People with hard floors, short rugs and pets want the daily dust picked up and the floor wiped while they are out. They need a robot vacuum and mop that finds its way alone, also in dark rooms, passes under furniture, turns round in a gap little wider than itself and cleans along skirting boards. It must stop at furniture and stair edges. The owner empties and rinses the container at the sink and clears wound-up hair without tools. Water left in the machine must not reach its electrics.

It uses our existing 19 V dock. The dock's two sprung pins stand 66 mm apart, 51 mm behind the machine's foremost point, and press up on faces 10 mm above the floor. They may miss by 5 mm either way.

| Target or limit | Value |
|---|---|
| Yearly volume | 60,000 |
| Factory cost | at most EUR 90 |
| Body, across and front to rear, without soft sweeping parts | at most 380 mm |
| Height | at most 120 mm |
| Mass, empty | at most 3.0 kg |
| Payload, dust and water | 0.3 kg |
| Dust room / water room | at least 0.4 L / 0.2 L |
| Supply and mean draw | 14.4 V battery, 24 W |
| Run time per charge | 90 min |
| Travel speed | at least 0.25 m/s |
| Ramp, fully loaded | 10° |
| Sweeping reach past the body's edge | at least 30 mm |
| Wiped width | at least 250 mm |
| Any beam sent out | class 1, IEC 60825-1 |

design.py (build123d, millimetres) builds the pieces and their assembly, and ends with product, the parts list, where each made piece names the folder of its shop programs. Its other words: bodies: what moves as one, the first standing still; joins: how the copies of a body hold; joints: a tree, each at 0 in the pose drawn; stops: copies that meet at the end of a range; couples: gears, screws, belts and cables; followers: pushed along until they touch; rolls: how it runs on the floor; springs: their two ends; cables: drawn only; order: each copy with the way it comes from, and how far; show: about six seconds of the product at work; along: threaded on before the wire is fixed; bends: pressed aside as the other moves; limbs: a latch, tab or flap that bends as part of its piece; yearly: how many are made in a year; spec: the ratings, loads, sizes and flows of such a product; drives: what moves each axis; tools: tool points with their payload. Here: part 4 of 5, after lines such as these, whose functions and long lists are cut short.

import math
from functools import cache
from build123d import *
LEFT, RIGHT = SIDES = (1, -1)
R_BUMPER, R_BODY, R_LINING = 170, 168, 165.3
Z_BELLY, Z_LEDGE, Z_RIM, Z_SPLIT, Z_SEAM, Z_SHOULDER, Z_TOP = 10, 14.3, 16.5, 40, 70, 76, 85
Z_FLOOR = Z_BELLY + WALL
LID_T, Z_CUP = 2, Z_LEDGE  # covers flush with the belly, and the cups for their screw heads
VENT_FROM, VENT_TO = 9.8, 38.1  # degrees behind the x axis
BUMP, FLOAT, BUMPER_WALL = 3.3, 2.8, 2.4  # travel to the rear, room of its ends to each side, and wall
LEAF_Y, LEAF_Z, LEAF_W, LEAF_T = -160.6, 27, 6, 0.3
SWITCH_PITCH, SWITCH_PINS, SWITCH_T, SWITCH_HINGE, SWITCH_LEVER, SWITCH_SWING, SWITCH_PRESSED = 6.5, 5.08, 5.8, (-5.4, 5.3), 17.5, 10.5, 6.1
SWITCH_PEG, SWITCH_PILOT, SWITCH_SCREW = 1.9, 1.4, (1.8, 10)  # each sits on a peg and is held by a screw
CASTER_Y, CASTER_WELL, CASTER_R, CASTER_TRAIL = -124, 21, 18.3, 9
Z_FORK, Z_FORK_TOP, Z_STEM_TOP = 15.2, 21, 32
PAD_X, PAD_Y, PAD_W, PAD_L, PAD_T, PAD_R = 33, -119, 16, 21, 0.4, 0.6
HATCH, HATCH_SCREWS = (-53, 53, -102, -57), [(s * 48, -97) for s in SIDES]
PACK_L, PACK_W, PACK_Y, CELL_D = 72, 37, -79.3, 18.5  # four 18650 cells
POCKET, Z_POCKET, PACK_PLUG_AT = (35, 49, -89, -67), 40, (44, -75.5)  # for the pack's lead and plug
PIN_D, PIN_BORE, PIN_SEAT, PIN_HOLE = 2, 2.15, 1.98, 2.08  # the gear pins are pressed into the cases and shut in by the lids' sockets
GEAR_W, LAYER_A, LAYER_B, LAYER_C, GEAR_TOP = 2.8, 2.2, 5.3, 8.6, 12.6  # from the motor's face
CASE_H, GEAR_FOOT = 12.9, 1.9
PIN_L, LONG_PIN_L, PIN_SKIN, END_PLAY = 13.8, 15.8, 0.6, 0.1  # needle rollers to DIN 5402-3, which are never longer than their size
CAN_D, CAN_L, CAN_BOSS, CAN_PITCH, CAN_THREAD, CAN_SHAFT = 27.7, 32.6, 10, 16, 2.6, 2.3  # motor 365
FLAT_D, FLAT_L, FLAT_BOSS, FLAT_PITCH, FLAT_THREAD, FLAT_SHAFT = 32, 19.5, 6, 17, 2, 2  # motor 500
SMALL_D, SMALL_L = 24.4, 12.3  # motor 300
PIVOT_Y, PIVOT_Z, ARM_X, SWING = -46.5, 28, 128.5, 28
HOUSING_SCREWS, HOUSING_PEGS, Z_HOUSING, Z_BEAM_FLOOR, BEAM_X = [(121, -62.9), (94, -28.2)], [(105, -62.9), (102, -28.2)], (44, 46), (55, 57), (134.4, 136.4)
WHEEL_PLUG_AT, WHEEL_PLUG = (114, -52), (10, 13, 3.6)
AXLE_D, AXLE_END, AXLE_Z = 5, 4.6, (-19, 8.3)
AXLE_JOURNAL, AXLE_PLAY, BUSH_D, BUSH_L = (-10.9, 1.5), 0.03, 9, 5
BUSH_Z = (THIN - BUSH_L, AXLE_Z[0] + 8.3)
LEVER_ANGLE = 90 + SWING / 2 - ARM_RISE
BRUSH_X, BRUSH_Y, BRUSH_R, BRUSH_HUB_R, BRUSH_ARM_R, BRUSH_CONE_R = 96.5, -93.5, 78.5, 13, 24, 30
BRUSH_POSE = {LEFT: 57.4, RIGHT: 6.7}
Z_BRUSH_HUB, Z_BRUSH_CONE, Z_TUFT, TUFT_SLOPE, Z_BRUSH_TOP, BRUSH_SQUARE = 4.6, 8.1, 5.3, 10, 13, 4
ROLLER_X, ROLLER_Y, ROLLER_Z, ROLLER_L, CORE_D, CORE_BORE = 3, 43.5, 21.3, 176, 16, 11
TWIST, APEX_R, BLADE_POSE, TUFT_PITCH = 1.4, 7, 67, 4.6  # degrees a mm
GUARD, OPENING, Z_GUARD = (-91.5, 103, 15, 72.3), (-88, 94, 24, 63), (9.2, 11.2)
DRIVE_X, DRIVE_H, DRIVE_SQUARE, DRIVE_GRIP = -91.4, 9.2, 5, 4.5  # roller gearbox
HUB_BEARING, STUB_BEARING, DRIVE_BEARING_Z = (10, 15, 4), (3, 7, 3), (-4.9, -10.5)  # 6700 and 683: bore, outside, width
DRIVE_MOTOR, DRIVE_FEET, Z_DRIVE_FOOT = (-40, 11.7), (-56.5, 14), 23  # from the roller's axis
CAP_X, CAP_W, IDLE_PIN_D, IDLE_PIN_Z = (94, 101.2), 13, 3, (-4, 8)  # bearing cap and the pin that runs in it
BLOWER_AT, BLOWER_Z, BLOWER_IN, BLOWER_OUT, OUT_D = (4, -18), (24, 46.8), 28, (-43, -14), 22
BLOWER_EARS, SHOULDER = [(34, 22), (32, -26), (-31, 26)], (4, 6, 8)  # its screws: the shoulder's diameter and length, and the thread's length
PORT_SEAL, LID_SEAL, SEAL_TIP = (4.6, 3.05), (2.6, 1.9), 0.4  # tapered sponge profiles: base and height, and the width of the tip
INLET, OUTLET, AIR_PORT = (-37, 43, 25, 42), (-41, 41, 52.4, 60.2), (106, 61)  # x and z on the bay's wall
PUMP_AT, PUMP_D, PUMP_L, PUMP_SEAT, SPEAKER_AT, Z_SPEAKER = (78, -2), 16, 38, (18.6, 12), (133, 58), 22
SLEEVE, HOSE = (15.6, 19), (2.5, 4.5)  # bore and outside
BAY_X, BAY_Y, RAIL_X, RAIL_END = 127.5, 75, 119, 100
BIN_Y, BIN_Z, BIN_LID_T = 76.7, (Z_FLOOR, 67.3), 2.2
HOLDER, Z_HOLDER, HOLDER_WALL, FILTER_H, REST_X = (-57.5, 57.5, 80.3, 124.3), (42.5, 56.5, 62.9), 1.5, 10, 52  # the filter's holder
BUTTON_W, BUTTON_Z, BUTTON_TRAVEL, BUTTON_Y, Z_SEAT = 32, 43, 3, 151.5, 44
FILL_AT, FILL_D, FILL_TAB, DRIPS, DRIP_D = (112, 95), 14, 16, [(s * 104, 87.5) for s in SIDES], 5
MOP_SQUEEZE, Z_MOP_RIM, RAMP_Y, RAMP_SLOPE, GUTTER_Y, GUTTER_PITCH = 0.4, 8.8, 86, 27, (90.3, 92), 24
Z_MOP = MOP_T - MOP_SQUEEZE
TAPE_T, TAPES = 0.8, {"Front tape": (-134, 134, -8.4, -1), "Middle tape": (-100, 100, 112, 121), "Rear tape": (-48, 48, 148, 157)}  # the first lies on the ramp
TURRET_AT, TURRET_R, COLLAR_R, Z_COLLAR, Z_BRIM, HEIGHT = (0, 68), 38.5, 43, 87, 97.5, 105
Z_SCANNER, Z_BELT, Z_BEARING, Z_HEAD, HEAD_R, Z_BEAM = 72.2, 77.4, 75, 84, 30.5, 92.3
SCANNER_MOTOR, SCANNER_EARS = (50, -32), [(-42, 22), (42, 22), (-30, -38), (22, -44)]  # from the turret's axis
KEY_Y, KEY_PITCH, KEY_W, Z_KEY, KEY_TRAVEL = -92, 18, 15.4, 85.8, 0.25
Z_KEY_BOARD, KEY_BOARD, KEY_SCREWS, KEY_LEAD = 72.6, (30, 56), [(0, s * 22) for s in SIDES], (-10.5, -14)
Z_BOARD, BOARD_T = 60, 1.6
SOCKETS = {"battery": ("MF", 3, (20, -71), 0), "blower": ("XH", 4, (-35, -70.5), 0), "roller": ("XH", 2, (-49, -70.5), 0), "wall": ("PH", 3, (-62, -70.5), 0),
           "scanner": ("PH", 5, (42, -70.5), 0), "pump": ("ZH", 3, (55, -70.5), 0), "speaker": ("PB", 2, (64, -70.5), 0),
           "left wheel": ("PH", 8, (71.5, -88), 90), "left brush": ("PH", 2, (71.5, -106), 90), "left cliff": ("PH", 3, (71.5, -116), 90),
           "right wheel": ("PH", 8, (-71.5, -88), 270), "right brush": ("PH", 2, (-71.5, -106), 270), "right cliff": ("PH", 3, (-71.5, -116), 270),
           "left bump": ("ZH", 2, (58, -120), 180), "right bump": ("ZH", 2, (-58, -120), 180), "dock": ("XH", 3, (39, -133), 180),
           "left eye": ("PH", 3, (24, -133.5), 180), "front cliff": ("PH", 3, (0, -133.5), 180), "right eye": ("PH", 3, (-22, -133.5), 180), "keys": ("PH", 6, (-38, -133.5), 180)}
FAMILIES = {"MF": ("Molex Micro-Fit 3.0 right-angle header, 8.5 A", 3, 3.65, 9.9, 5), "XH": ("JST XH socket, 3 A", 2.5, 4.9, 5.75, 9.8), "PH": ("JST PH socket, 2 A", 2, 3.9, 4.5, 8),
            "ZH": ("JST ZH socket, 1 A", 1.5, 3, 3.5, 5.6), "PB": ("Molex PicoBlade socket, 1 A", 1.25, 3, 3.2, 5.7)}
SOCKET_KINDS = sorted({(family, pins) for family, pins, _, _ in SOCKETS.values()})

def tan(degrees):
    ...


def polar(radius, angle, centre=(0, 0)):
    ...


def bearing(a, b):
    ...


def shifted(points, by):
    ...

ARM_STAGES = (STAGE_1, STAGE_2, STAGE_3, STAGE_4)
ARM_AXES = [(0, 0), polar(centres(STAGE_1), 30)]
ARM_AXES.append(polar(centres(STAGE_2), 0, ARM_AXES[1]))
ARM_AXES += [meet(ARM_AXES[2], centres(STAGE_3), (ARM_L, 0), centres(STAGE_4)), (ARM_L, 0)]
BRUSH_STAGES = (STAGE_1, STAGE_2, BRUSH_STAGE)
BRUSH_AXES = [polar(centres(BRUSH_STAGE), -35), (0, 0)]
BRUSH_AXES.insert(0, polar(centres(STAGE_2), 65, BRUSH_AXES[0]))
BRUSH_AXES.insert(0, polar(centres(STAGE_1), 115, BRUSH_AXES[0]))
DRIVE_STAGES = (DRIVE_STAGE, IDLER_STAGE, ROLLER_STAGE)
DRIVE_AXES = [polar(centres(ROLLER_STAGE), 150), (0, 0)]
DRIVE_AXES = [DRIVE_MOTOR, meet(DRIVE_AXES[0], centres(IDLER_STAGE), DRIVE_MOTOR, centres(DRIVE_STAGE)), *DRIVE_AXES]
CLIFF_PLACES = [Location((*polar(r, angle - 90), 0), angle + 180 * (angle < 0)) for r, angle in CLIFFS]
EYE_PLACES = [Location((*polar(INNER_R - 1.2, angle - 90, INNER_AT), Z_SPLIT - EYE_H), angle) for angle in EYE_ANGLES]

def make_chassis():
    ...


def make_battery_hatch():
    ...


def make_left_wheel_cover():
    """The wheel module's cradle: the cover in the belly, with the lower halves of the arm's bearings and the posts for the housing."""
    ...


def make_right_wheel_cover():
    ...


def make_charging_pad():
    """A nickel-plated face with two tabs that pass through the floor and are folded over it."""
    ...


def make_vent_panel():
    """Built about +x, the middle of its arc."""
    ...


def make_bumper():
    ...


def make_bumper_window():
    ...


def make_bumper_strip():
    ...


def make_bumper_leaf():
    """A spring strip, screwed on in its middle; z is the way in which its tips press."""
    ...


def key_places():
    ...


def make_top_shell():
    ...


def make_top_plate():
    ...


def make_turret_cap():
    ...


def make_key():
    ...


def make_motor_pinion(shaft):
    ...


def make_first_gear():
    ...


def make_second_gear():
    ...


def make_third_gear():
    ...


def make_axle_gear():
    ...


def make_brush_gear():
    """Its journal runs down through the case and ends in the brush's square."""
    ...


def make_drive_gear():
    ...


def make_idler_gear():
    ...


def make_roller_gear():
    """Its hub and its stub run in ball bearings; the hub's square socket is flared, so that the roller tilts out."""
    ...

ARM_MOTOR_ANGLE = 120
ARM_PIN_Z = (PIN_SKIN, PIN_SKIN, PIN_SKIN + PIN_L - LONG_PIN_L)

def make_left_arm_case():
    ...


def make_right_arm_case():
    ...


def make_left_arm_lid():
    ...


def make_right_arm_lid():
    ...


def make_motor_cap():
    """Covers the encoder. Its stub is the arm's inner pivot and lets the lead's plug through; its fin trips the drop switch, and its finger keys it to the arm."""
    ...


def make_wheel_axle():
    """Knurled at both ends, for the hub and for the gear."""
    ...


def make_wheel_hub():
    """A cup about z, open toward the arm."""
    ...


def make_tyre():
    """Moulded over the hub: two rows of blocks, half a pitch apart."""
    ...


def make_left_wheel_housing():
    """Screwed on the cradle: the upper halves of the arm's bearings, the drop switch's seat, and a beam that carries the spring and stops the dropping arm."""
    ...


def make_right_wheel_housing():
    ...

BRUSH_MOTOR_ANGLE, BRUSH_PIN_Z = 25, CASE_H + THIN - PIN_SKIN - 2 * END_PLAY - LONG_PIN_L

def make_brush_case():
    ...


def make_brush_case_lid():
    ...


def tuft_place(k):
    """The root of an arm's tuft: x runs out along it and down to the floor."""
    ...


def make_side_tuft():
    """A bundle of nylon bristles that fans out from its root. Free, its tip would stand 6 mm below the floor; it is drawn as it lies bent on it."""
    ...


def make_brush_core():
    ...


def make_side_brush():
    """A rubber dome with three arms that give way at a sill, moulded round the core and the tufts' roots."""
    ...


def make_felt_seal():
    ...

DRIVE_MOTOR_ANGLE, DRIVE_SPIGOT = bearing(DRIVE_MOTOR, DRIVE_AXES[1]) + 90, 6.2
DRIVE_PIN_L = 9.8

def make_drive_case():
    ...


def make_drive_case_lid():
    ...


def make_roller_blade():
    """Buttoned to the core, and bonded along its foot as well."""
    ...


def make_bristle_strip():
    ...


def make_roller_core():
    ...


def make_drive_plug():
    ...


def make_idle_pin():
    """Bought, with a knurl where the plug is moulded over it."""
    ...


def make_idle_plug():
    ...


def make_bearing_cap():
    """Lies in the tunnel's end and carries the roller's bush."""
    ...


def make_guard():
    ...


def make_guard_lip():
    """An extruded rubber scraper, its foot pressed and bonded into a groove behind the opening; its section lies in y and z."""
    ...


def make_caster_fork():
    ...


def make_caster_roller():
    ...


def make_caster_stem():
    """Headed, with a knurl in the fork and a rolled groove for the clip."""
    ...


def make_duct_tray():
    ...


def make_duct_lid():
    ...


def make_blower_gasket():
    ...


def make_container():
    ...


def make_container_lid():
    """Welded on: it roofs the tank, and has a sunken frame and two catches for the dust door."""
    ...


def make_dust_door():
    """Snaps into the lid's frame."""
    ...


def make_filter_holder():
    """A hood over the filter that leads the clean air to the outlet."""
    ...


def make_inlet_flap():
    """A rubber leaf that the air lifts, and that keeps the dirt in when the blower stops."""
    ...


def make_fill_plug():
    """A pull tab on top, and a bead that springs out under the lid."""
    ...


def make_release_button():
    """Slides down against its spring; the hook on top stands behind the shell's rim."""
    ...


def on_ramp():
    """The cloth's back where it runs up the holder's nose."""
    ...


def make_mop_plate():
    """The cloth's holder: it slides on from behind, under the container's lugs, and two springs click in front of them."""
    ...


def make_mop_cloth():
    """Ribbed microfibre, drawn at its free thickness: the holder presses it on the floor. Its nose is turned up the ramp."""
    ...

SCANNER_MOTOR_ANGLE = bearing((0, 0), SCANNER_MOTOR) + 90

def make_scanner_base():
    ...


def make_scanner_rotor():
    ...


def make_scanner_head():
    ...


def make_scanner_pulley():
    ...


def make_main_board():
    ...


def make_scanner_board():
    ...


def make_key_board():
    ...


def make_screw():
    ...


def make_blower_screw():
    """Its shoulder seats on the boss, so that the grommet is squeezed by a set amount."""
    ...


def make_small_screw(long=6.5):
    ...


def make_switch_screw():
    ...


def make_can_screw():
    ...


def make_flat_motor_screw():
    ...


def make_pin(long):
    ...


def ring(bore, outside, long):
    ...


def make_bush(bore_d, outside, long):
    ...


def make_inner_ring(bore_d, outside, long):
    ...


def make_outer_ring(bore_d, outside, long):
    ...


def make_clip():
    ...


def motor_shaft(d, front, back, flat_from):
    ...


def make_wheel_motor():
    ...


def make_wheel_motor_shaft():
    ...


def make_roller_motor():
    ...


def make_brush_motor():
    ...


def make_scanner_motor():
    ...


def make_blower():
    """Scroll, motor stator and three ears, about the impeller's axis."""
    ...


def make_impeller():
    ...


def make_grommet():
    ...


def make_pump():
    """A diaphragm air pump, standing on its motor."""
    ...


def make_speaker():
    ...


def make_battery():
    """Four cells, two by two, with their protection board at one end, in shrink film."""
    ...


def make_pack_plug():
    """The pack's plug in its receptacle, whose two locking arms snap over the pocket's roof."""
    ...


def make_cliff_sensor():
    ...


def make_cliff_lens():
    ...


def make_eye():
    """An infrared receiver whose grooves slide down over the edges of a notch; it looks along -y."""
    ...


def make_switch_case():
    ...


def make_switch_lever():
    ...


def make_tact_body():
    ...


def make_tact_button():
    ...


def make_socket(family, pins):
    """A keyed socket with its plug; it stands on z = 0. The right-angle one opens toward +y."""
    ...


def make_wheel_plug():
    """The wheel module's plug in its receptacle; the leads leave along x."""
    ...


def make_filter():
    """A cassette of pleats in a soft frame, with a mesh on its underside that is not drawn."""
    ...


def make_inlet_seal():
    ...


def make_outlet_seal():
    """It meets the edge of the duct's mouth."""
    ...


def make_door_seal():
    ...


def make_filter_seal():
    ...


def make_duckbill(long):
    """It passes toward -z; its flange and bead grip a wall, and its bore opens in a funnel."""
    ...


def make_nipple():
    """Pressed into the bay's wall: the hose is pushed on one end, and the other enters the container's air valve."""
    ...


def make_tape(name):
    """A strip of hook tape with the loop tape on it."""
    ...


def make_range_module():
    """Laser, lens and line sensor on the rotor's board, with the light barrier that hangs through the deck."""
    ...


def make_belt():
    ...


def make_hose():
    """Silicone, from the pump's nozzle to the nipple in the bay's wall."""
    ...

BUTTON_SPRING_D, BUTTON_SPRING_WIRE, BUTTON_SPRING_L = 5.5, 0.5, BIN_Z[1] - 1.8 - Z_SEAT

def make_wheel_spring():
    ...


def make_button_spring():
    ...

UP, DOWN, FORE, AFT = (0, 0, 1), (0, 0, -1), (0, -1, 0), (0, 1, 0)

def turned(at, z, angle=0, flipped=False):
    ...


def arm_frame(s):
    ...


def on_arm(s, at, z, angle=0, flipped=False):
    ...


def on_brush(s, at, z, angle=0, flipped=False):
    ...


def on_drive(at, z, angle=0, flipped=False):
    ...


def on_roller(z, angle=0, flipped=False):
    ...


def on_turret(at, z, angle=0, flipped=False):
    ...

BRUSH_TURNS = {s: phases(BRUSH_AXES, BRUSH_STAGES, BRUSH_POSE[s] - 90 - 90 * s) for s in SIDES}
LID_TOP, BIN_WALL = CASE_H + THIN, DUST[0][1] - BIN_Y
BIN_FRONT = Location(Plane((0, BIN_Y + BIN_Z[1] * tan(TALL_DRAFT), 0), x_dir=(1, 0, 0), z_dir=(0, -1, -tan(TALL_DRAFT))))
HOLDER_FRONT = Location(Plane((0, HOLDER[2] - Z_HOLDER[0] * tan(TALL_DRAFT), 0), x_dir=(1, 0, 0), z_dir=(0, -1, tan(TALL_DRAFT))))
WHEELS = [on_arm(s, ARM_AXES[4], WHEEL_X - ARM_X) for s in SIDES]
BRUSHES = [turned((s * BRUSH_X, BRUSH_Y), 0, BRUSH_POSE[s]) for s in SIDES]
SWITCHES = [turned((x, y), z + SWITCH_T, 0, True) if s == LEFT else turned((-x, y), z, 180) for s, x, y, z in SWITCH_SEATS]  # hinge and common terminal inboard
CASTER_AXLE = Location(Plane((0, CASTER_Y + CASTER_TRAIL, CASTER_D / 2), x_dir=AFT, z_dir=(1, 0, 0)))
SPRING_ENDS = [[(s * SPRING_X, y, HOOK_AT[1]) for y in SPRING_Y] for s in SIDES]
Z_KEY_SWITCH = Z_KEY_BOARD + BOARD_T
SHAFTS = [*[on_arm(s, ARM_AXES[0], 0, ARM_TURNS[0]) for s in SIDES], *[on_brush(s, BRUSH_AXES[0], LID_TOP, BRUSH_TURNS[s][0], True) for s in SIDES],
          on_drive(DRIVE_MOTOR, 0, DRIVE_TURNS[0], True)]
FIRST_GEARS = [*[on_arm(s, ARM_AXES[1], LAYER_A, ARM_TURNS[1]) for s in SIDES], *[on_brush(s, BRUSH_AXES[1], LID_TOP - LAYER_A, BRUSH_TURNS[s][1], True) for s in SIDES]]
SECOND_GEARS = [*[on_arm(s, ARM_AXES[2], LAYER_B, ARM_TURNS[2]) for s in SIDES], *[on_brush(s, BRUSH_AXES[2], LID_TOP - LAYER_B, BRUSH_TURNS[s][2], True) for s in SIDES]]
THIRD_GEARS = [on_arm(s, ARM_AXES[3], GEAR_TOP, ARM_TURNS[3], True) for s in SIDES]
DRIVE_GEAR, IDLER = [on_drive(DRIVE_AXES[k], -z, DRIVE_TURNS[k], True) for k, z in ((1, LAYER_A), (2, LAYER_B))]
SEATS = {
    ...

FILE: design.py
    "Gear pin": {s: [on_arm(s, at, z) for at, z in zip(ARM_AXES[1:3], ARM_PIN_Z)] for s in SIDES},
    "Long gear pin": {**{("arm", s): [on_arm(s, ARM_AXES[3], ARM_PIN_Z[2])] for s in SIDES}, **{("brush", s): [on_brush(s, at, BRUSH_PIN_Z) for at in BRUSH_AXES[1:3]] for s in SIDES}},
    **{f"Socket {family}{pins}": {name: [turned(at, Z_BOARD + BOARD_T, angle)] for name, (*kind, at, angle) in SOCKETS.items() if kind == [family, pins]} for family, pins in SOCKET_KINDS}}


def seats(kind):
    return [place for places in SEATS[kind].values() for place in places]


def seated(kind, *groups):
    """The names of the copies in those groups."""
    owners = [group for group, places in SEATS[kind].items() for _ in places]
    return [f"{kind}-{k}" for k, group in enumerate(owners, 1) if group in groups]


def copies(piece, places):
    return [place * piece for place in places]


if __name__ == "__main__":
    assembly = Compound(children=[
        Pos() * make_chassis(),  # Chassis-1
        Pos() * make_top_shell(),  # Top shell-1
        Pos() * make_top_plate(),  # Top plate-1
        Pos(*TURRET_AT) * make_turret_cap(),  # Turret cap-1
        *copies(make_key(), key_places()),  # Key
        *copies(make_vent_panel(), [Rot(0, 0, 90 - s * (90 - (VENT_FROM + VENT_TO) / 2)) for s in SIDES]),  # Vent panel
        Pos() * make_battery_hatch(),  # Battery hatch-1
        Pos() * make_left_wheel_cover(),  # Left wheel cover-1
        Pos() * make_right_wheel_cover(),  # Right wheel cover-1
        *copies(make_charging_pad(), [Pos(s * PAD_X, PAD_Y, Z_BELLY) for s in SIDES]),  # Charging pad
        Pos() * make_bumper(),  # Bumper-1
        Pos() * make_bumper_window(),  # Bumper window-1

        Pos() * make_bumper_strip(),  # Bumper strip-1
        Pos(0, LEAF_Y, LEAF_Z) * Rot(90, 0, 0) * make_bumper_leaf(),  # Bumper leaf spring-1
        *copies(make_switch_case(), SWITCHES),  # Microswitch
        *copies(make_switch_lever(), SWITCHES),  # Microswitch lever
        *copies(make_cliff_sensor(), CLIFF_PLACES),  # Drop sensor
        *copies(make_cliff_lens(), [place * Pos(s * 4.8, 0, Z_BELLY + 5) for place in CLIFF_PLACES for s in SIDES]),  # Drop sensor lens
        *copies(make_eye(), EYE_PLACES),  # Infrared receiver
        # wheel modules
        arm_frame(LEFT) * make_left_arm_case(),  # Left arm case-1
        arm_frame(RIGHT) * make_right_arm_case(),  # Right arm case-1
        arm_frame(LEFT) * make_left_arm_lid(),  # Left arm lid-1
        arm_frame(RIGHT) * make_right_arm_lid(),  # Right arm lid-1
        Pos() * make_left_wheel_housing(),  # Left wheel housing-1
        Pos() * make_right_wheel_housing(),  # Right wheel housing-1
        *copies(make_wheel_motor(), [on_arm(s, (0, 0), 0, ARM_MOTOR_ANGLE) for s in SIDES]),  # Wheel motor
        *copies(make_wheel_motor_shaft(), SHAFTS[:2]),  # Wheel motor shaft
        *copies(make_motor_cap(), [on_arm(s, (0, 0), 0, LEVER_ANGLE) for s in SIDES]),  # Motor cap
        *copies(make_motor_pinion(CAN_SHAFT), [SHAFTS[k] * Pos(0, 0, LAYER_A) for k in (0, 1, 4)]),  # Motor pinion
        *copies(make_motor_pinion(FLAT_SHAFT), [place * Pos(0, 0, LAYER_A) for place in SHAFTS[2:4]]),  # Brush pinion
        *copies(make_first_gear(), FIRST_GEARS),  # First gear
        *copies(make_second_gear(), SECOND_GEARS),  # Second gear
        *copies(make_third_gear(), THIRD_GEARS),  # Third gear
        *copies(make_axle_gear(), [on_arm(s, ARM_AXES[4], GEAR_FOOT) for s in SIDES]),  # Axle gear
        *copies(make_wheel_axle(), [on_arm(s, ARM_AXES[4], 0) for s in SIDES]),  # Wheel axle
        *copies(make_bush(AXLE_D, BUSH_D, BUSH_L), [on_arm(s, ARM_AXES[4], z) for s in SIDES for z in BUSH_Z]),  # Axle bush
        *copies(make_wheel_hub(), WHEELS),  # Wheel hub
        *copies(make_tyre(), WHEELS),  # Tyre
        *copies(make_wheel_spring(), [Pos(*ends[0]) * Rot(-90, 0, 0) for ends in SPRING_ENDS]),  # Wheel spring
        *copies(make_wheel_plug(), [turned((s * WHEEL_PLUG_AT[0], WHEEL_PLUG_AT[1]), Z_HOUSING[1], 90 - 90 * s) for s in SIDES]),  # Wheel plug
        # caster
        Pos(0, CASTER_Y) * make_caster_fork(),  # Caster fork-1
        Pos(0, CASTER_Y, Z_FORK) * make_caster_stem(),  # Caster stem-1
        Pos(0, CASTER_Y, Z_STEM_TOP + 0.17) * make_clip(),  # Caster clip-1
        CASTER_AXLE * make_caster_roller(),  # Caster roller-1
        CASTER_AXLE * Pos(0, 0, -11) * make_pin(22),  # Caster axle-1
        # side brushes
        *copies(make_brush_case(), [on_brush(s, (0, 0), 0) for s in SIDES]),  # Brush gear case
        *copies(make_brush_case_lid(), [on_brush(s, (0, 0), 0) for s in SIDES]),  # Brush gear lid
        *copies(make_brush_motor(), [on_brush(s, BRUSH_AXES[0], LID_TOP, BRUSH_MOTOR_ANGLE, True) for s in SIDES]),  # Brush motor
        *copies(motor_shaft(FLAT_SHAFT, 7, FLAT_L, LAYER_A), SHAFTS[2:4]),  # Brush motor shaft
        *copies(make_brush_gear(), [on_brush(s, (0, 0), GEAR_FOOT, BRUSH_TURNS[s][3]) for s in SIDES]),  # Brush gear
        *copies(make_brush_core(), BRUSHES),  # Brush core
        *copies(make_side_brush(), BRUSHES),  # Side brush
        *copies(make_side_tuft(), [place * tuft_place(k) for place in BRUSHES for k in range(3)]),  # Bristle tuft
        *copies(make_felt_seal(), [Pos(s * BRUSH_X, BRUSH_Y, 7.5) for s in SIDES]),  # Felt seal
        # roller
        on_drive((0, 0), 0) * make_drive_case(),  # Roller gear case-1
        on_drive((0, 0), 0) * make_drive_case_lid(),  # Roller gear lid-1
        on_drive(DRIVE_MOTOR, 0, DRIVE_MOTOR_ANGLE, True) * make_roller_motor(),  # Roller motor-1
        SHAFTS[4] * motor_shaft(CAN_SHAFT, 7, CAN_L, LAYER_A),  # Roller motor shaft-1
        DRIVE_GEAR * make_drive_gear(),  # Drive gear-1
        IDLER * make_idler_gear(),  # Idler gear-1
        on_drive((0, 0), -LAYER_B, 0, True) * make_roller_gear(),  # Roller gear-1
        on_drive((0, 0), DRIVE_BEARING_Z[0]) * make_inner_ring(*HUB_BEARING),  # Hub bearing inner ring-1
        on_drive((0, 0), DRIVE_BEARING_Z[0]) * make_outer_ring(*HUB_BEARING),  # Hub bearing outer ring-1
        on_drive((0, 0), DRIVE_BEARING_Z[1]) * make_inner_ring(*STUB_BEARING),  # Stub bearing inner ring-1
        on_drive((0, 0), DRIVE_BEARING_Z[1]) * make_outer_ring(*STUB_BEARING),  # Stub bearing outer ring-1
        *copies(make_pin(DRIVE_PIN_L), [on_drive(at, -PIN_SKIN, 0, True) for at in DRIVE_AXES[1:3]]),  # Short gear pin
        on_roller(0, BLADE_POSE) * make_roller_core(),  # Roller core-1
        *copies(make_roller_blade(), [on_roller(0, BLADE_POSE + 120 * k) for k in range(3)]),  # Roller blade
        *copies(make_bristle_strip(), [on_roller(0, BLADE_POSE + 60 + 120 * k) for k in range(3)]),  # Bristle strip
        on_roller(-ROLLER_L / 2, 0, True) * make_drive_plug(),  # Drive plug-1
        on_roller(ROLLER_L / 2) * make_idle_plug(),  # Idle plug-1
        on_roller(ROLLER_L / 2) * make_idle_pin(),  # Idle pin-1
        on_roller(CAP_X[0] - ROLLER_X) * make_bearing_cap(),  # Bearing cap-1
        on_roller(CAP_X[0] - ROLLER_X) * make_bush(IDLE_PIN_D, 8, 4),  # Roller bush-1
        Pos() * make_guard(),  # Roller guard-1
        Pos() * make_guard_lip(),  # Guard lip-1
        # air and water
        Pos(*BLOWER_AT) * make_blower(),  # Blower-1
        Pos(*BLOWER_AT) * make_impeller(),  # Impeller-1
        *copies(make_grommet(), [turned(at, BLOWER_Z[0]) for at in shifted(BLOWER_EARS, BLOWER_AT)]),  # Blower grommet
        Pos(*BLOWER_AT, BLOWER_Z[1]) * make_blower_gasket(),  # Blower gasket-1
        Pos() * make_duct_tray(),  # Duct tray-1
        Pos() * make_duct_lid(),  # Duct lid-1
        Pos(*PUMP_AT, Z_FLOOR) * make_pump(),  # Pump-1
        Pos(*PUMP_AT, Z_FLOOR) * ring(*SLEEVE, PUMP_SEAT[1]),  # Pump sleeve-1
        Pos() * make_hose(),  # Pump hose-1
        Pos(AIR_PORT[0], 0, AIR_PORT[1]) * Rot(-90, 0, 0) * make_nipple(),  # Hose nipple-1
        Pos() * make_container(),  # Container-1
        Pos() * make_container_lid(),  # Container lid-1
        Pos() * make_dust_door(),  # Dust door-1
        Pos(0, 0, BIN_Z[1] - 1.2) * make_door_seal(),  # Door seal-1
        BIN_FRONT * make_inlet_seal(),  # Inlet seal-1
        BIN_FRONT * make_outlet_seal(),  # Outlet seal-1
        BIN_FRONT * Pos(0, 0, -BIN_WALL - 0.5) * make_inlet_flap(),  # Inlet flap-1
        Pos() * make_filter_holder(),  # Filter holder-1
        HOLDER_FRONT * make_filter_seal(),  # Filter seal-1
        Pos(0, 0, Z_HOLDER[0]) * make_filter(),  # Filter-1
        Pos(*FILL_AT, BIN_Z[1] + 0.2) * make_fill_plug(),  # Fill plug-1
        *copies(make_duckbill(3.3), [turned(at, BIN_Z[0]) for at in DRIPS]),  # Drip valve
        BIN_FRONT * Pos(*AIR_PORT, -2.1) * make_duckbill(6.5),  # Air valve-1
        Pos() * make_release_button(),  # Release button-1
        Pos(0, BUTTON_Y + 6.5, Z_SEAT) * make_button_spring(),  # Button spring-1
        Pos() * make_mop_plate(),  # Mop plate-1
        on_ramp() * make_tape("Front tape"),  # Front tape-1
        Pos(0, 0, Z_MOP) * make_tape("Middle tape"),  # Middle tape-1
        Pos(0, 0, Z_MOP) * make_tape("Rear tape"),  # Rear tape-1
        Pos(0, 0, -MOP_SQUEEZE) * make_mop_cloth(),  # Mop cloth-1
        # laser scanner
        Pos(*TURRET_AT) * make_scanner_base(),  # Scanner base-1
        Pos(*TURRET_AT, Z_SCANNER - BOARD_T) * make_scanner_board(),  # Scanner board-1
        Pos(*TURRET_AT) * make_scanner_rotor(),  # Scanner rotor-1
        Pos(*TURRET_AT) * make_scanner_head(),  # Scanner head-1
        Pos(*TURRET_AT) * make_range_module(),  # Laser range module-1
        Pos(*TURRET_AT, Z_BEARING) * ring(20, 23.8, 7),  # Bearing inner ring-1
        Pos(*TURRET_AT, Z_BEARING) * ring(23.9, 32, 7),  # Bearing outer ring-1
        *copies(ring(6, 15.6, 1.5), [Pos(*TURRET_AT, z) for z in (Z_BEARING + 4.5, Z_HEAD - 1.5)]),  # Power coil
        on_turret(SCANNER_MOTOR, Z_SCANNER, SCANNER_MOTOR_ANGLE) * make_scanner_motor(),  # Scanner motor-1
        on_turret(SCANNER_MOTOR, Z_SCANNER) * motor_shaft(FLAT_SHAFT, 7.6, SMALL_L, Z_BELT - Z_SCANNER - 2.3),  # Scanner motor shaft-1
        on_turret(SCANNER_MOTOR, Z_BELT) * make_scanner_pulley(),  # Scanner pulley-1
        Pos(*TURRET_AT, Z_BELT) * make_belt(),  # Scanner belt-1
        # electrics
        Pos(0, PACK_Y, Z_BELLY + LID_T + 0.6) * make_battery(),  # Battery-1
        Pos(*PACK_PLUG_AT, Z_POCKET) * make_pack_plug(),  # Battery plug-1
        Pos(0, 0, Z_BOARD) * make_main_board(),  # Main board-1
        Pos(0, KEY_Y, Z_KEY_BOARD) * make_key_board(),  # Key board-1
        *copies(make_tact_body(), [place * Pos(0, 0, Z_KEY_SWITCH) for place in key_places()]),  # Key switch
        *copies(make_tact_button(), [place * Pos(0, 0, Z_KEY_SWITCH) for place in key_places()]),  # Key switch button
        Pos(*SPEAKER_AT, Z_SPEAKER) * make_speaker(),  # Speaker-1
        *copies(make_socket("MF", 3), seats("Socket MF3")),  # Socket MF3
        *copies(make_socket("PB", 2), seats("Socket PB2")),  # Socket PB2
        *copies(make_socket("PH", 2), seats("Socket PH2")),  # Socket PH2
        *copies(make_socket("PH", 3), seats("Socket PH3")),  # Socket PH3
        *copies(make_socket("PH", 5), seats("Socket PH5")),  # Socket PH5
        *copies(make_socket("PH", 6), seats("Socket PH6")),  # Socket PH6
        *copies(make_socket("PH", 8), seats("Socket PH8")),  # Socket PH8
        *copies(make_socket("XH", 2), seats("Socket XH2")),  # Socket XH2
        *copies(make_socket("XH", 3), seats("Socket XH3")),  # Socket XH3
        *copies(make_socket("XH", 4), seats("Socket XH4")),  # Socket XH4
        *copies(make_socket("ZH", 2), seats("Socket ZH2")),  # Socket ZH2
        *copies(make_socket("ZH", 3), seats("Socket ZH3")),  # Socket ZH3
        # fasteners
        *copies(make_screw(), seats("Screw")),  # Screw
        *copies(make_blower_screw(), seats("Blower screw")),  # Blower screw
        *copies(make_small_screw(), seats("Small screw")),  # Small screw
        *copies(make_small_screw(9.5), seats("Arm screw")),  # Arm screw
        *copies(make_switch_screw(), seats("Switch screw")),  # Switch screw
        *copies(make_can_screw(), seats("Can motor screw")),  # Can motor screw
        *copies(make_flat_motor_screw(), seats("Flat motor screw")),  # Flat motor screw
        *copies(make_pin(PIN_L), seats("Gear pin")),  # Gear pin
        *copies(make_pin(LONG_PIN_L), seats("Long gear pin")),  # Long gear pin
    ])


# The product

def made(name, material, finish, **more):
    return {name: {"folder": name.lower().replace(" ", "_"), "material": material, "finish": finish, **more}}


def bought(name, what, finish=None, material=None, grams=None, **more):
    given = {"finish": finish, "material": material, "grams": grams}
    return {name: {"bought": what, **{key: value for key, value in given.items() if value}, **more}}


def motor(name, what, grams, pitch, thread):
    holes = [{"male": False, "d": thread, "pitch": {2: 0.4, 2.6: 0.45}[thread], "from": [s * pitch / 2, 0, 0], "to": [s * pitch / 2, 0, -4]} for s in SIDES]
    return {**bought(name, what, "zinc steel", "steel", grams, threads=holes), **bought(f"{name} shaft", what, "steel", "steel")}


def each(name, *numbers):
    return [f"{name}-{k}" for k in numbers]


def spot(place):
    return [round(value, 3) for value in place.position]


def hinge(name, on, place, axis, **more):
    return {"name": name, "type": "hinge", "on": on, "moves": name, "at": spot(place), "axis": list(axis), **more}


def slide(name, on, at, axis, travel, **more):
    return {"name": name, "type": "slide", "on": on, "moves": name, "at": list(at), "axis": list(axis), "range": [0, travel], **more}


def put(names, way=None, travel=None, **more):
    step = {"put": [names] if isinstance(names, str) else list(names), **more}
    return {**step, "from": list(way), "travel": travel} if way else step


BLACK, SMOKED, SPRING = "#242424 plastic", "#4a4f55 plastic", "spring steel"
POM, NYLON = ("acetal (POM)", "white plastic"), ("PA6", "#e6dfc8 plastic")
SWITCH, TACT = "long-lever microswitch 12.8 x 5.8, 3 A, solder terminals", "tactile switch 6 x 6 x 5, surface mount, 1.6 N"
BLOWER, DROP_SENSOR = "brushless motor with radial fan and scroll, 14.4 V 27 W, 20000 rpm, with its driver", "infrared drop sensor, emitter and receiver, 3.3 V"
PIECES = {}
for entry in [
        *[made(name, "ABS", BLACK) for name in (
            "Chassis", "Top shell", "Turret cap", "Vent panel", "Battery hatch", "Left wheel cover", "Right wheel cover", "Bumper", "Bumper strip", "Left wheel housing",
            "Right wheel housing", "Wheel hub", "Roller core", "Drive plug", "Idle plug", "Bearing cap", "Roller guard", "Duct tray", "Duct lid", "Mop plate", "Filter holder",
            "Scanner base", "Scanner rotor", "Scanner head")],
        *[made(name, "PA6-GF30", BLACK) for name in (
            "Left arm case", "Right arm case", "Left arm lid", "Right arm lid", "Brush gear case", "Brush gear lid", "Roller gear case", "Roller gear lid")],
        *[made(name, *POM) for name in ("Motor pinion", "Brush pinion", "Second gear", "Axle gear", "Idler gear", "Scanner pulley")],
        *[made(name, *NYLON) for name in ("First gear", "Third gear", "Brush gear", "Drive gear", "Roller gear")],
        *[made(name, POM[0], BLACK) for name in ("Motor cap", "Caster fork", "Caster roller")],
        *[made(name, "PC", SMOKED) for name in ("Container", "Container lid", "Dust door")],
        made("Blower gasket", "foam", "#303030 plastic"),  # closed-cell EPDM sponge
        made("Top plate", "PC", "#c3cad1 paint"), made("Key", "PC", "#3a3a3e plastic"), made("Release button", "ABS", "#b9bcc0 plastic"),
        made("Bumper window", "PC", "#15161c plastic"), made("Tyre", "TPE", "#2e2e2e rubber"), made("Brush core", "PP", BLACK), made("Side brush", "TPE", "#242424 rubber"),
        made("Roller blade", "rubber NBR", "#7fb8ec rubber"), made("Guard lip", "rubber NBR", "black rubber"), made("Inlet flap", "rubber NBR", "black rubber"),
        made("Fill plug", "silicone", "#3d7fd0 rubber"), made("Felt seal", "felt", "#555555 felt"), made("Mop cloth", "fabric", "#2456b4 fabric"),
        made("Charging pad", "brass C260", "nickel", set=True), made("Bumper leaf spring", "stainless spring steel 301", "stainless steel", flexible=True),
        made("Wheel axle", "cold-heading steel C10C", "steel"), made("Caster stem", "cold-heading steel C10C", "zinc steel"),
        made("Wheel spring", SPRING, "steel"), made("Button spring", "stainless steel 304", "stainless steel"),
        made("Main board", "FR4", "green"), made("Key board", "FR4", "green"), made("Scanner board", "FR4", "green"),
        motor("Wheel motor", "brushed DC motor 365, 14.4 V, 5400 rpm, 5 mN m, with Hall encoder and suppression capacitors", 62, CAN_PITCH, CAN_THREAD),
        motor("Roller motor", "brushed DC motor 365, 14.4 V, 7800 rpm, 9 mN m, with suppression capacitors", 60, CAN_PITCH, CAN_THREAD),
        motor("Brush motor", "brushed DC motor 500, 12 V, 5000 rpm, 1.3 mN m, with varistor ring", 42, FLAT_PITCH, FLAT_THREAD),
        motor("Scanner motor", "brushed DC motor 300, 5 V, 1700 rpm, 0.6 mN m, with varistor ring", 20, FLAT_PITCH, FLAT_THREAD),
        bought("Blower", BLOWER, BLACK, "PBT-GF30", 105), bought("Impeller", BLOWER, "white plastic", "PBT-GF30", 14),
        bought("Blower grommet", "rubber damping grommet 4 x 6 x 9", "black rubber", "rubber", 0.4),
        bought("Pump", "diaphragm air pump 16 mm, 5 V 0.6 W", "#d8d8d8 plastic", "ABS", 16), bought("Pump hose", "silicone hose 2.5 x 4.5", "#e8e8e0 rubber", "silicone", 1.2, tube=HOSE[1]),
        bought("Pump sleeve", "silicone tube 15.6 x 19, 12 long", "#e8e8e0 rubber", "silicone", 1.2), bought("Hose nipple", "brass hose nipple 2.8 mm with collar, 13 long", "brass", "brass C360", 0.5),
        bought("Drip valve", "silicone duckbill valve 5 mm, opens at 20 mbar", "#e8e8e0 rubber", "silicone", 0.2),
        bought("Air valve", "silicone duckbill valve 5 mm, opens at 2 mbar", "#e8e8e0 rubber", "silicone", 0.2),
        bought("Filter", "pleated filter cassette E11 with mesh pre-filter in a TPE frame, 112 x 41 x 10, 0.03 m2", "white plastic", "TPE", 14),
        *[bought(name, f"closed-cell EPDM sponge profile {base} x {high}, tapered, self-adhesive, {long} long", "#303030 plastic", "foam", round(long * base * high / 8000, 1))
          for name, (base, high), long in (("Inlet seal", PORT_SEAL, 200), ("Outlet seal", PORT_SEAL, 203), ("Door seal", LID_SEAL, 455), ("Filter seal", LID_SEAL, 184))],
        *[bought(name, f"low-profile hook and loop tape {y1 - y0:.0f} mm, {x1 - x0} long", "black fabric", "fabric", round((x1 - x0) / 200, 1)) for name, (x0, x1, y0, y1) in TAPES.items()],
        bought("Bristle tuft", "nylon bristle tuft 62 mm", "#1c1a18 plastic", "PA6", 0.45, flexible=True),
        bought("Bristle strip", "nylon strip brush, tufts 13 mm, in a TPE backing with push-in studs, 176 long", "#141414 plastic", "TPE", 4, flexible=True),
        bought("Battery", "lithium-ion pack 4S1P 18650, 14.4 V 3.2 Ah 7 A, with protection board and thermistor", "#2a62c8 plastic", "PVC", 205),
        bought("Battery plug", "Molex Micro-Fit 3.0 plug and receptacle with panel ears, 3 pins, 8.5 A", "black plastic", "PA6", 2),
        bought("Wheel plug", "Molex PicoBlade wire-to-wire plug and receptacle, 8 pins, 1 A", "white plastic", "PA6", 0.6),
        bought("Laser range module", "laser triangulation range module, class 1, 5 V 1 W, with light barrier encoder, rectifier for its coil and infrared data emitter", BLACK, "PC", 22),
        bought("Power coil", "wireless power coil 15.6 x 6 on ferrite, 5 V 1 W", "copper", "copper", 1.5),
        bought("Scanner belt", "round drive belt 2 mm, endless, 220 long", "black rubber", "rubber", 0.8, flexible=True),
        bought("Speaker", "mylar loudspeaker 28 mm, 8 ohm, 1 W", "black plastic", "ABS", 5),
        bought("Microswitch", SWITCH, "black plastic", "PA6", 0.6), bought("Microswitch lever", SWITCH, "stainless steel", "stainless steel 304", 0.1),
        bought("Key switch", TACT, "black plastic", "PA6", 0.2), bought("Key switch button", TACT, "black plastic", "PA6", 0.03),
        bought("Drop sensor", DROP_SENSOR, "black plastic", "ABS", 2), bought("Drop sensor lens", DROP_SENSOR, "#b8bcc2 plastic", "PC", 0.15),
        bought("Infrared receiver", "infrared receiver and emitter module, 3.3 V", "black plastic", "ABS", 1.2),
        *[bought(f"Socket {family}{pins}", f"{FAMILIES[family][0]}, {pins} pins, with its keyed plug", "white plastic", "PA6", round(0.04 * pins * FAMILIES[family][1] ** 2, 2)) for family, pins in SOCKET_KINDS],
        bought("Axle bush", "sintered bronze bush 5 x 9 x 5", "bronze", "sintered bronze", 1.5), bought("Roller bush", "sintered bronze bush 3 x 8 x 4", "bronze", "sintered bronze", 1),
        bought("Bearing inner ring", "BEARING 6804"), bought("Bearing outer ring", "BEARING 6804"), bought("Caster clip", "DIN6799 3.2"),
        bought("Stub bearing inner ring", "BEARING 683"), bought("Stub bearing outer ring", "BEARING 683"),
        *[bought(f"Hub bearing {name} ring", "sealed ball bearing 6700-2RS, 10 x 15 x 4", "steel", "bearing steel 100Cr6", grams) for name, grams in (("inner", 0.7), ("outer", 1.2))],
        bought("Screw", "TAPPING 2.9x9.5"), bought("Small screw", "TAPPING 2.2x6.5"), bought("Arm screw", "TAPPING 2.2x9.5"),
        bought("Switch screw", "thread-forming screw for plastics, pan head, 1.8 x 10", "zinc steel", "steel", 0.2,
               threads=[{"male": True, "d": SWITCH_SCREW[0], "pitch": -0.8, "from": [0, 0, 0], "to": [0, 0, -SWITCH_SCREW[1]]}]),
        bought("Blower screw", "thread-forming shoulder screw for plastics, 2.9 x 8, shoulder 4 x 6", "zinc steel", "steel", 1.4,
               threads=[{"male": True, "d": 2.9, "pitch": -1.1, "from": [0, 0, -SHOULDER[1]], "to": [0, 0, -SHOULDER[1] - SHOULDER[2]]}]),
        bought("Can motor screw", "pan head screw JIS B 1111 M2.6 x 4", "zinc steel", "steel", 0.3, threads=[{"male": True, "d": CAN_THREAD, "pitch": 0.45, "from": [0, 0, 0], "to": [0, 0, -4]}]),
        bought("Flat motor screw", "ISO7045 M2x4"),  # both with a nylon locking patch
        bought("Idle pin", "insert pin 3 x 12, knurled at one end", "stainless steel", "stainless steel 304", 0.65),
        *[bought(name, f"needle roller DIN 5402-3, {PIN_D} x {long}, hardened and ground", "steel", "bearing steel 100Cr6", round(long / 41, 2))
          for name, long in (("Gear pin", PIN_L), ("Long gear pin", LONG_PIN_L), ("Short gear pin", DRIVE_PIN_L))],
        bought("Caster axle", "ISO2338 2x22")]:
    PIECES.update(entry)

bodies, bends = {"frame": ["Chassis-1"]}, [["Bumper leaf spring-1", "Bumper-1"]]
joints, joins, couples, stops, followers, springs, drives, modules = [], [], [], [], [], [], [], []


def switch(n):
    return put([f"Microswitch-{n}", f"Microswitch lever-{n}"], UP, 50)


def train(names, gears, places, stages, on, axis):
    """A gear train's hinges from the motor to the last gear before the output, each following the next."""
    joints.extend(hinge(name, on, place, axis) for name, place in zip(names, places))
    couples.extend({"follows": fast, "drive": slow, "ratio": round(-wheel / pinion, 5), "between": [small, large]}
                   for fast, slow, small, large, (_, pinion, wheel) in list(zip(names, names[1:], gears, gears[1:], stages))[::-1])


# Wheel modules and side brushes, left and right; the gear cases are greased.
# Each wheel module, with its arm, spring and drop switch, comes out from below after three screws and one plug
for k, (s, side) in enumerate(zip(SIDES, ("left", "right")), 1):
    out, inward, j = (s, 0, 0), (-s, 0, 0), k + 2
    arm, wheel, brush = f"{side} arm", f"{side} wheel", f"{side} brush"
    case, lid, cover, housing = [f"{side.title()} {name}-1" for name in ("arm case", "arm lid", "wheel cover", "wheel housing")]
    pins, bushes, tufts = seated("Gear pin", s) + seated("Long gear pin", ("arm", s)), each("Axle bush", 2 * k - 1, 2 * k), each("Bristle tuft", 3 * k - 2, 3 * k - 1, 3 * k)
    can, shaft, cap, axle, hub, tyre, spring = [f"{name}-{k}" for name in ("Wheel motor", "Wheel motor shaft", "Motor cap", "Wheel axle", "Wheel hub", "Tyre", "Wheel spring")]
    gears = [f"{name}-{k}" for name in ("Motor pinion", "First gear", "Second gear", "Third gear", "Axle gear")]
    names = [f"{wheel} {name}" for name in ("rotor", "gear 1", "gear 2", "gear 3")] + [wheel]
    bodies[arm] = [case, lid, can, cap, *pins, *bushes, *seated("Arm screw", s), *seated("Can motor screw", s)]
    bodies.update(zip(names, ([shaft, gears[0]], [gears[1]], [gears[2]], [gears[3]], [gears[4], axle, hub, tyre])))
    joints += [hinge(arm, "frame", arm_frame(s), (-1, 0, 0), range=[0, SWING], lifted=True), hinge(wheel, arm, WHEELS[k - 1], (1, 0, 0))]
    train(names, gears, [SHAFTS[k - 1], FIRST_GEARS[k - 1], SECOND_GEARS[k - 1], THIRD_GEARS[k - 1]], ARM_STAGES, arm, (1, 0, 0))
    joins += [*[[name, case, "press"] for name in bushes + pins], [cap, can, "press"], [gears[0], shaft, "press"], [gears[4], axle, "press"], [hub, axle, "press"], [tyre, hub, "overmould"],
              [f"Wheel plug-{k}", housing, "glue"]]
    stops += [{"joint": arm, "at": at, "between": [case, other]} for at, other in ((0, "Chassis-1"), (SWING, housing))]
    springs.append({"copy": spring, "from": [arm, list(SPRING_ENDS[k - 1][0])], "to": ["frame", list(SPRING_ENDS[k - 1][1])]})
    drives.append({"joint": wheel, "by": [can, shaft], "rated": 0.25, "peak": 0.7, "speed": 510})
    modules += [{"group": wheel, "steps": [put(hub), put(tyre, in_place="poured")]},
                {"group": arm, "steps": [put(case), put(bushes[0], out, 20), put(bushes[1], inward, 12), put(pins, out, 18), put([can, shaft], inward, 12),
                                         put(seated("Can motor screw", s), out, 18), put(gears[0], out, 14), put(gears[1], out, 14), put(gears[2], out, 12), put(axle, inward, 24),
                                         put(gears[4], out, 14), put(gears[3], out, 14), put(lid, out, 8), put(seated("Arm screw", s), out, 12), put(cap, inward, 14),
                                         put(f"@{wheel}", inward, 22)]},
                {"group": f"{wheel} module", "steps": [put(cover), put(f"@{arm}", UP, 50), put(housing, UP, 42), put(seated("Small screw", ("housing", s)), UP, 26),
                                                       put(spring, path=[[0, -1.2, 0], [0, -3, 12]]), put(seated("Small screw", ("post", s)), UP, 16),
                                                       switch(j), put(seated("Switch screw", j), UP, 28), put(f"Wheel plug-{k}", UP, 24)]}]

    case, lid, can, shaft, core, hub = [f"{name}-{k}" for name in ("Brush gear case", "Brush gear lid", "Brush motor", "Brush motor shaft", "Brush core", "Side brush")]
    pins, gears = seated("Long gear pin", ("brush", s)), [f"Brush pinion-{k}", f"First gear-{j}", f"Second gear-{j}", f"Brush gear-{k}"]
    names = [f"{brush} {name}" for name in ("rotor", "gear 1", "gear 2")] + [brush]
    bodies.update(zip(names, ([shaft, gears[0]], [gears[1]], [gears[2]], [gears[3], core, hub, *tufts])))
    joints.append(hinge(brush, "frame", BRUSHES[k - 1], UP))
    train(names, gears, [SHAFTS[j - 1], FIRST_GEARS[j - 1], SECOND_GEARS[j - 1]], BRUSH_STAGES, "frame", UP)
    joins += [[gears[0], shaft, "press"], *[[pin, case, "press"] for pin in pins], *[[hub, name, "overmould"] for name in (core, *tufts)], [f"Felt seal-{k}", "Chassis-1", "glue"],
              [core, gears[3], "snap"]]  # the brush pulls off by hand
    bends += [[tuft, tyre] for tuft in tufts]  # where a wheel drops into their way
    drives.append({"joint": brush, "by": [can, shaft], "rated": 0.035, "peak": 0.12, "speed": 900})
    modules += [{"group": f"{brush} motor", "steps": [put(lid), put([can, shaft], UP, 10), put(seated("Flat motor screw", s), DOWN, 10), put(gears[0], DOWN, 8)]},
                {"group": f"{brush} drive", "steps": [put(case), put(pins, UP, 16), put(gears[3], UP, 28), put(gears[2], UP, 14), put(gears[1], UP, 10), put(f"@{brush} motor", UP, 12)]},
                # the tufts are laid in the mould before the hub is shot, not pushed in afterwards
                {"group": brush, "steps": [put(core), put(hub, in_place="poured"), *[put(tuft, polar(1, BRUSH_POSE[s] + 120 * n) + (-tan(TUFT_SLOPE),), 12) for n, tuft in enumerate(tufts)]]}]

    # a bump switch, a drop switch and a key on each side
    for n, name, presser in ((k, f"{side} bump lever", "Bumper-1"), (j, f"{side} drop lever", cap)):
        bodies[name] = [f"Microswitch lever-{n}"]
        joints.append(hinge(name, "frame", SWITCHES[n - 1] * Pos(*SWITCH_HINGE, SWITCH_T / 2), (0, 0, s), range=[0, SWITCH_SWING]))
        followers.append({"joint": name, "between": [f"Microswitch lever-{n}", presser], "toward": -1})
    bodies[f"key {k}"] = [f"Key-{k}", f"Key switch button-{k}"]  # the key only stands on the button, which returns it
    joints.append(slide(f"key {k}", "frame", spot(key_places()[k - 1] * Pos(0, 0, Z_KEY_SWITCH + 4)), DOWN, KEY_TRAVEL))
    joins += [[f"Key switch-{k}", "Key board-1", "solder"], [f"Charging pad-{k}", "Chassis-1", "stake"], [f"Drip valve-{k}", "Container-1", "press"]]

# Roller
BLADES, ROWS = each("Roller blade", 1, 2, 3), each("Bristle strip", 1, 2, 3)
HUB_RINGS, STUB_RINGS = [[f"{name} bearing {side} ring-1" for side in ("inner", "outer")] for name in ("Hub", "Stub")]
names, gears = ["roller rotor", "roller gear 1", "roller idler", "roller"], ["Motor pinion-3", "Drive gear-1", "Idler gear-1", "Roller gear-1"]
bodies.update(zip(names, (["Roller motor shaft-1", gears[0]], [gears[1]], [gears[2]], [gears[3], HUB_RINGS[0], STUB_RINGS[0], "Roller core-1", "Drive plug-1", "Idle plug-1", "Idle pin-1", *BLADES, *ROWS])))
joints.append(hinge("roller", "frame", on_roller(0), (1, 0, 0)))  # the plug's square lies loose in the gear and lifts out with the roller; they are one body
train(names, gears, [SHAFTS[4], DRIVE_GEAR, IDLER], DRIVE_STAGES, "frame", (1, 0, 0))
joins += [*[[name, "Roller core-1", "glue"] for name in (*BLADES, *ROWS, "Drive plug-1", "Idle plug-1")], ["Idle plug-1", "Idle pin-1", "overmould"],
          *[[name, "Roller gear case-1", "press"] for name in (*each("Short gear pin", 1, 2), HUB_RINGS[1])], [STUB_RINGS[1], "Roller gear lid-1", "press"],
          *[[rings[0], gears[3], "press"] for rings in (HUB_RINGS, STUB_RINGS)],
          [gears[0], "Roller motor shaft-1", "press"], ["Roller bush-1", "Bearing cap-1", "press"], ["Guard lip-1", "Roller guard-1", "glue"], ["Roller guard-1", "Chassis-1", "snap"]]
drives.append({"joint": "roller", "by": ["Roller motor-1", "Roller motor shaft-1"], "rated": 0.05, "peak": 0.18, "speed": 7200})
INBOARD, OUTBOARD = (1, 0, 0), (-1, 0, 0)

modules += [{"group": "roller lid", "steps": [put("Roller gear lid-1"), put(STUB_RINGS, INBOARD, 8)]},
            {"group": "roller drive", "steps": [put("Roller gear case-1"), put(each("Short gear pin", 1, 2), OUTBOARD, 12), put(HUB_RINGS, OUTBOARD, 12),
                                                put(["Roller motor-1", "Roller motor shaft-1"], INBOARD, 10), put(seated("Can motor screw", "drive"), OUTBOARD, 14),
                                                *[put(gear, OUTBOARD, 12) for gear in gears], put("@roller lid", OUTBOARD, 6), put(seated("Small screw", "drive"), OUTBOARD, 9)]},
            {"group": "bearing cap", "steps": [put("Bearing cap-1"), put("Roller bush-1", OUTBOARD, 6)]},
            {"group": "idle plug", "steps": [put("Idle plug-1"), put("Idle pin-1", INBOARD, 8)]},  # the pin stands in the mould
            # blades and bristle strips are buttoned in stud by stud
            {"group": "roller", "steps": [put("Roller core-1"), *[put(name, in_place="threaded") for name in ROWS + BLADES], put("Drive plug-1", OUTBOARD, 12), put("@idle plug", INBOARD, 12),
                                          put("@bearing cap", INBOARD, 8)]},
            {"group": "guard", "steps": [put("Roller guard-1"), put("Guard lip-1", DOWN, 5)]}]

# Caster, blower, bumper and scanner
bodies.update({"caster": ["Caster fork-1", "Caster stem-1", "Caster clip-1", "Caster axle-1"], "caster roller": ["Caster roller-1"], "impeller": ["Impeller-1"],
               "bumper": ["Bumper-1", "Bumper window-1", "Bumper strip-1", *seated("Small screw", "strip")], "scanner motor": ["Scanner motor shaft-1", "Scanner pulley-1"],
               "scanner": ["Scanner rotor-1", "Scanner head-1", "Laser range module-1", "Bearing outer ring-1", "Power coil-2", *seated("Small screw", "head", "module")]})
joints += [hinge("caster", "frame", Pos(0, CASTER_Y, Z_FORK_TOP), UP), hinge("caster roller", "caster", CASTER_AXLE, (1, 0, 0)),
           hinge("impeller", "frame", Pos(*BLOWER_AT, BLOWER_Z[0]), UP),
           slide("bumper", "frame", (0, -R_BUMPER, LEAF_Z), AFT, BUMP),  # a push on a flank swings it about its fork; only the square push is a joint
           hinge("scanner", "frame", Pos(*TURRET_AT, Z_BEARING), UP), hinge("scanner motor", "frame", on_turret(SCANNER_MOTOR, Z_BELT), UP)]
couples.append({"follows": "scanner motor", "drive": "scanner", "between": ["Scanner pulley-1", "Scanner rotor-1"], "belt": "Scanner belt-1"})
stops += [{"joint": "bumper", "at": at, "between": [name, "Chassis-1"]} for at, name in ((0, "Bumper strip-1"), (BUMP, "Bumper-1"))]
drives += [{"joint": "impeller", "by": ["Blower-1", "Impeller-1"], "rated": 0.009, "peak": 0.018, "speed": 120000},
           {"joint": "scanner", "by": ["Scanner motor-1", "Scanner motor shaft-1"], "rated": 0.003, "peak": 0.008, "speed": 1800}]
SOCKET_COPIES = {name: seated(f"Socket {family}{pins}", name)[0] for name, (family, pins, _, _) in SOCKETS.items()}
joins += [["Caster stem-1", "Caster fork-1", "press"], ["Caster axle-1", "Caster fork-1", "snap"], ["Caster clip-1", "Caster stem-1", "snap"],
          ["Bumper window-1", "Bumper-1", "glue"], ["Top plate-1", "Top shell-1", "glue"], ["Duct lid-1", "Duct tray-1", "weld"], ["Blower gasket-1", "Blower-1", "glue"],
          ["Pump sleeve-1", "Pump-1", "press"], ["Pump sleeve-1", "Chassis-1", "press"], ["Pump hose-1", "Pump-1", "press"], ["Pump hose-1", "Hose nipple-1", "press"],
          ["Hose nipple-1", "Chassis-1", "press"], ["Speaker-1", "Chassis-1", "glue"],
          ["Battery plug-1", "Chassis-1", "snap"], *[[name, "Main board-1", "solder"] for name in SOCKET_COPIES.values()],
          ["Bearing inner ring-1", "Scanner base-1", "glue"], ["Bearing outer ring-1", "Scanner rotor-1", "glue"], ["Scanner pulley-1", "Scanner motor shaft-1", "press"],
          ["Power coil-1", "Scanner base-1", "glue"], ["Power coil-2", "Scanner rotor-1", "glue"]]
modules += [{"group": "caster roller", "steps": [put("Caster roller-1"), put("Caster axle-1", INBOARD, 22)]},
            {"group": "caster", "steps": [put("Caster fork-1"), put("Caster stem-1", DOWN, 34), put("@caster roller", DOWN, 14)]},
            {"group": "blower", "steps": [put(["Blower-1", "Impeller-1"]), *[put(f"Blower grommet-{k}", (*polar(1, bearing((0, 0), at)), 0), 14) for k, at in enumerate(BLOWER_EARS, 1)], put("Blower gasket-1", UP, 5)]},
            {"group": "pump", "steps": [put("Pump-1"), put("Pump sleeve-1", DOWN, 14)]},
            {"group": "duct", "steps": [put("Duct tray-1"), put("Duct lid-1", UP, 5)]},
            {"group": "main board", "steps": [put("Main board-1"), put(SOCKET_COPIES.values(), UP, 5)]},
            {"group": "key board", "steps": [put("Key board-1"), *[put([f"Key switch-{k}", f"Key switch button-{k}"], UP, 5) for k in (1, 2)]]},
            {"group": "bumper", "steps": [put("Bumper-1"), put("Bumper window-1", AFT, 180)]},
            {"group": "head", "steps": [put("Scanner rotor-1"), put("Laser range module-1", UP, 14), put(seated("Small screw", "module"), DOWN, 18), put("Scanner head-1", UP, 16),
                                        put(seated("Small screw", "head"), DOWN, 18), put("Power coil-2", DOWN, 12), put(["Bearing outer ring-1", "Bearing inner ring-1"], DOWN, 10)]},
            {"group": "scanner", "steps": [put("Scanner base-1"), put(["Scanner motor-1", "Scanner motor shaft-1"], DOWN, 10), put(seated("Flat motor screw", "scanner"), UP, 8),
                                           put("Scanner pulley-1", UP, 8), put("Power coil-1", UP, 5), put("Scanner board-1", DOWN, 16), put(seated("Small screw", "scanner board"), DOWN, 20),
                                           put("@head", UP, 10), put("Scanner belt-1", in_place="wound")]},  # stretched over the pulleys
            {"group": "top", "steps": [put("Top shell-1"), put("Top plate-1", UP, 10), put("Turret cap-1", UP, 5), put(seated("Small screw", "cap"), DOWN, 50), put("@scanner", DOWN, 65),
                                       put(seated("Small screw", "scanner"), DOWN, 40), put(each("Key", 1, 2), DOWN, 50), put("@key board", DOWN, 42), put(seated("Small screw", "keys"), DOWN, 42)]}]

# Container
STRIPS, SEALS = [f"{name}-1" for name in TAPES], ["Inlet seal-1", "Outlet seal-1"]
bodies.update({"container": ["Container-1", "Container lid-1", "Dust door-1", "Door seal-1", *SEALS, "Inlet flap-1", "Filter holder-1", "Filter seal-1", "Filter-1", "Fill plug-1",
                             *each("Drip valve", 1, 2), "Air valve-1", "Button spring-1", "Mop plate-1", *STRIPS, "Mop cloth-1"], "release": ["Release button-1"]})
joints += [slide("container", "frame", (0, RAIL_END, BIN_Z[0]), AFT, 100, comes_out=True, after={"release": BUTTON_TRAVEL}, holds_by=["Release button-1", "Top shell-1"]),
           slide("release", "container", (0, BUTTON_Y + 6.5, BUTTON_Z), DOWN, BUTTON_TRAVEL)]
stops += [{"joint": "release", "at": 0, "between": ["Release button-1", "Container lid-1"]}, {"joint": "release", "at": BUTTON_TRAVEL, "between": ["Release button-1", "Container-1"]}]
springs.append({"copy": "Button spring-1", "from": ["container", [0, BUTTON_Y + 6.5, Z_SEAT]], "to": ["release", [0, BUTTON_Y + 6.5, Z_SEAT + BUTTON_SPRING_L]]})
joins += [["Container lid-1", "Container-1", "weld"], ["Dust door-1", "Container lid-1", "snap"], ["Door seal-1", "Container lid-1", "glue"], *[[name, "Container-1", "glue"] for name in SEALS],
          ["Inlet flap-1", "Container-1", "glue"],  # along its top edge only
          ["Filter-1", "Filter holder-1", "press"], ["Filter seal-1", "Filter holder-1", "glue"], ["Mop plate-1", "Container-1", "snap"],
          ["Fill plug-1", "Container lid-1", "press"], ["Air valve-1", "Container-1", "press"],
          # hook tape glued to the plate and loop tape sewn to the cloth, which peels off; each pair is one copy
          *[join for tape in STRIPS for join in ([tape, "Mop plate-1", "glue"], [tape, "Mop cloth-1", "sew"])]]
modules += [{"group": "filter", "steps": [put("Filter holder-1"), put("Filter seal-1", FORE, 4), put("Filter-1", DOWN, 12)]},
            {"group": "mop", "steps": [put("Mop plate-1"), put(STRIPS, DOWN, 8), put("Mop cloth-1", DOWN, 10)]},
            {"group": "container", "steps": [
                put("Container-1"), put("Button spring-1", UP, 26), put("Release button-1", UP, 24), put("Inlet flap-1", path=[[0, 10, 0], [0, 0, 48]]),
                put("Air valve-1", path=[[0, 6, 0], [0, 0, 14]]), put("Container lid-1", UP, 14), put("@filter", path=[[0, 0, 1.3], [0, 8.5, 0], [0, 0, 28]]),
                put("Door seal-1", UP, 6), put("Dust door-1", UP, 20), put("Fill plug-1", UP, 8), put(SEALS, FORE, 5), put(each("Drip valve", 1, 2), DOWN, 8)]}]


ORDER = [
    *modules, put("Chassis-1"), put(each("Charging pad", 1, 2), DOWN, 14),
    *[put([f"Drop sensor-{k}", *each("Drop sensor lens", 2 * k - 1, 2 * k)], UP, 62) for k in (1, 2, 3)], put(seated("Small screw", "cliffs"), UP, 58),
    put(each("Infrared receiver", 1, 2, 3), UP, 40), put("Battery plug-1", DOWN, 42),  # its lower half comes with the pack; both are one copy
    switch(1), switch(2), put(seated("Switch screw", 1, 2), UP, 55), put("Speaker-1", UP, 55), put("@pump", UP, 60),
    put("Hose nipple-1", path=[[0, -9, 0], [0, 0, 16]]), put("Pump hose-1", in_place="threaded"),
    put("Bumper leaf spring-1", FORE, 10), put(seated("Small screw", "leaf"), FORE, 10),
    put("@caster", DOWN, 30), put("Caster clip-1", path=[[-7, 0, 0], [0, 0, 40]]), put(each("Felt seal", 1, 2), DOWN, 6),
    put("@roller drive", UP, 60), put(seated("Screw", "drive"), UP, 56), put("@left brush drive", UP, 66), put("@right brush drive", UP, 66), put(seated("Screw", "brushes"), UP, 50),
    put("@left wheel module", DOWN, 62), put("@right wheel module", DOWN, 62), put(seated("Screw", "covers"), DOWN, 24),
    put("@blower", UP, 58), put(seated("Blower screw", "blower"), UP, 58), put("@duct", UP, 25), put(seated("Screw", "duct"), UP, 14),
    put("@main board", UP, 14), put(seated("Screw", "board"), UP, 22), put(each("Vent panel", 1, 2), UP, 58),
    put("@container", AFT, 100),  # in the factory it slides in last, and the shell's rim rides over its hook's ramp
    put("@top", UP, 35), put(seated("Screw", "shell"), DOWN, 68),
    put("@bumper", FORE, 175), put("Bumper strip-1", DOWN, 24), put(seated("Small screw", "strip"), DOWN, 22), put("Battery-1", DOWN, 52),
    put("Battery hatch-1", turn={"at": [0, HATCH[3], Z_FLOOR], "axis": [1, 0, 0], "angle": 7}, path=[[0, -2.8, -0.35], [0, 0, -16]]), put(seated("Screw", "hatch"), DOWN, 24),
    put("@roller", turn={"at": [DRIVE_X - 2.2, ROLLER_Y, ROLLER_Z], "axis": [0, 1, 0], "angle": 9.5}, path=[[4.9, 0, -0.82], [0, 0, -46]]),
    put("@guard", turn={"at": [0, GUARD[3], Z_FLOOR], "axis": [1, 0, 0], "angle": 18}, path=[[0, -2.6, -0.85], [0, 0, -18]]),
    put(["@left brush"], DOWN, 15), put(["@right brush"], DOWN, 15), put("@mop", path=[[0, 28, 0], [0, 0, -14]])]
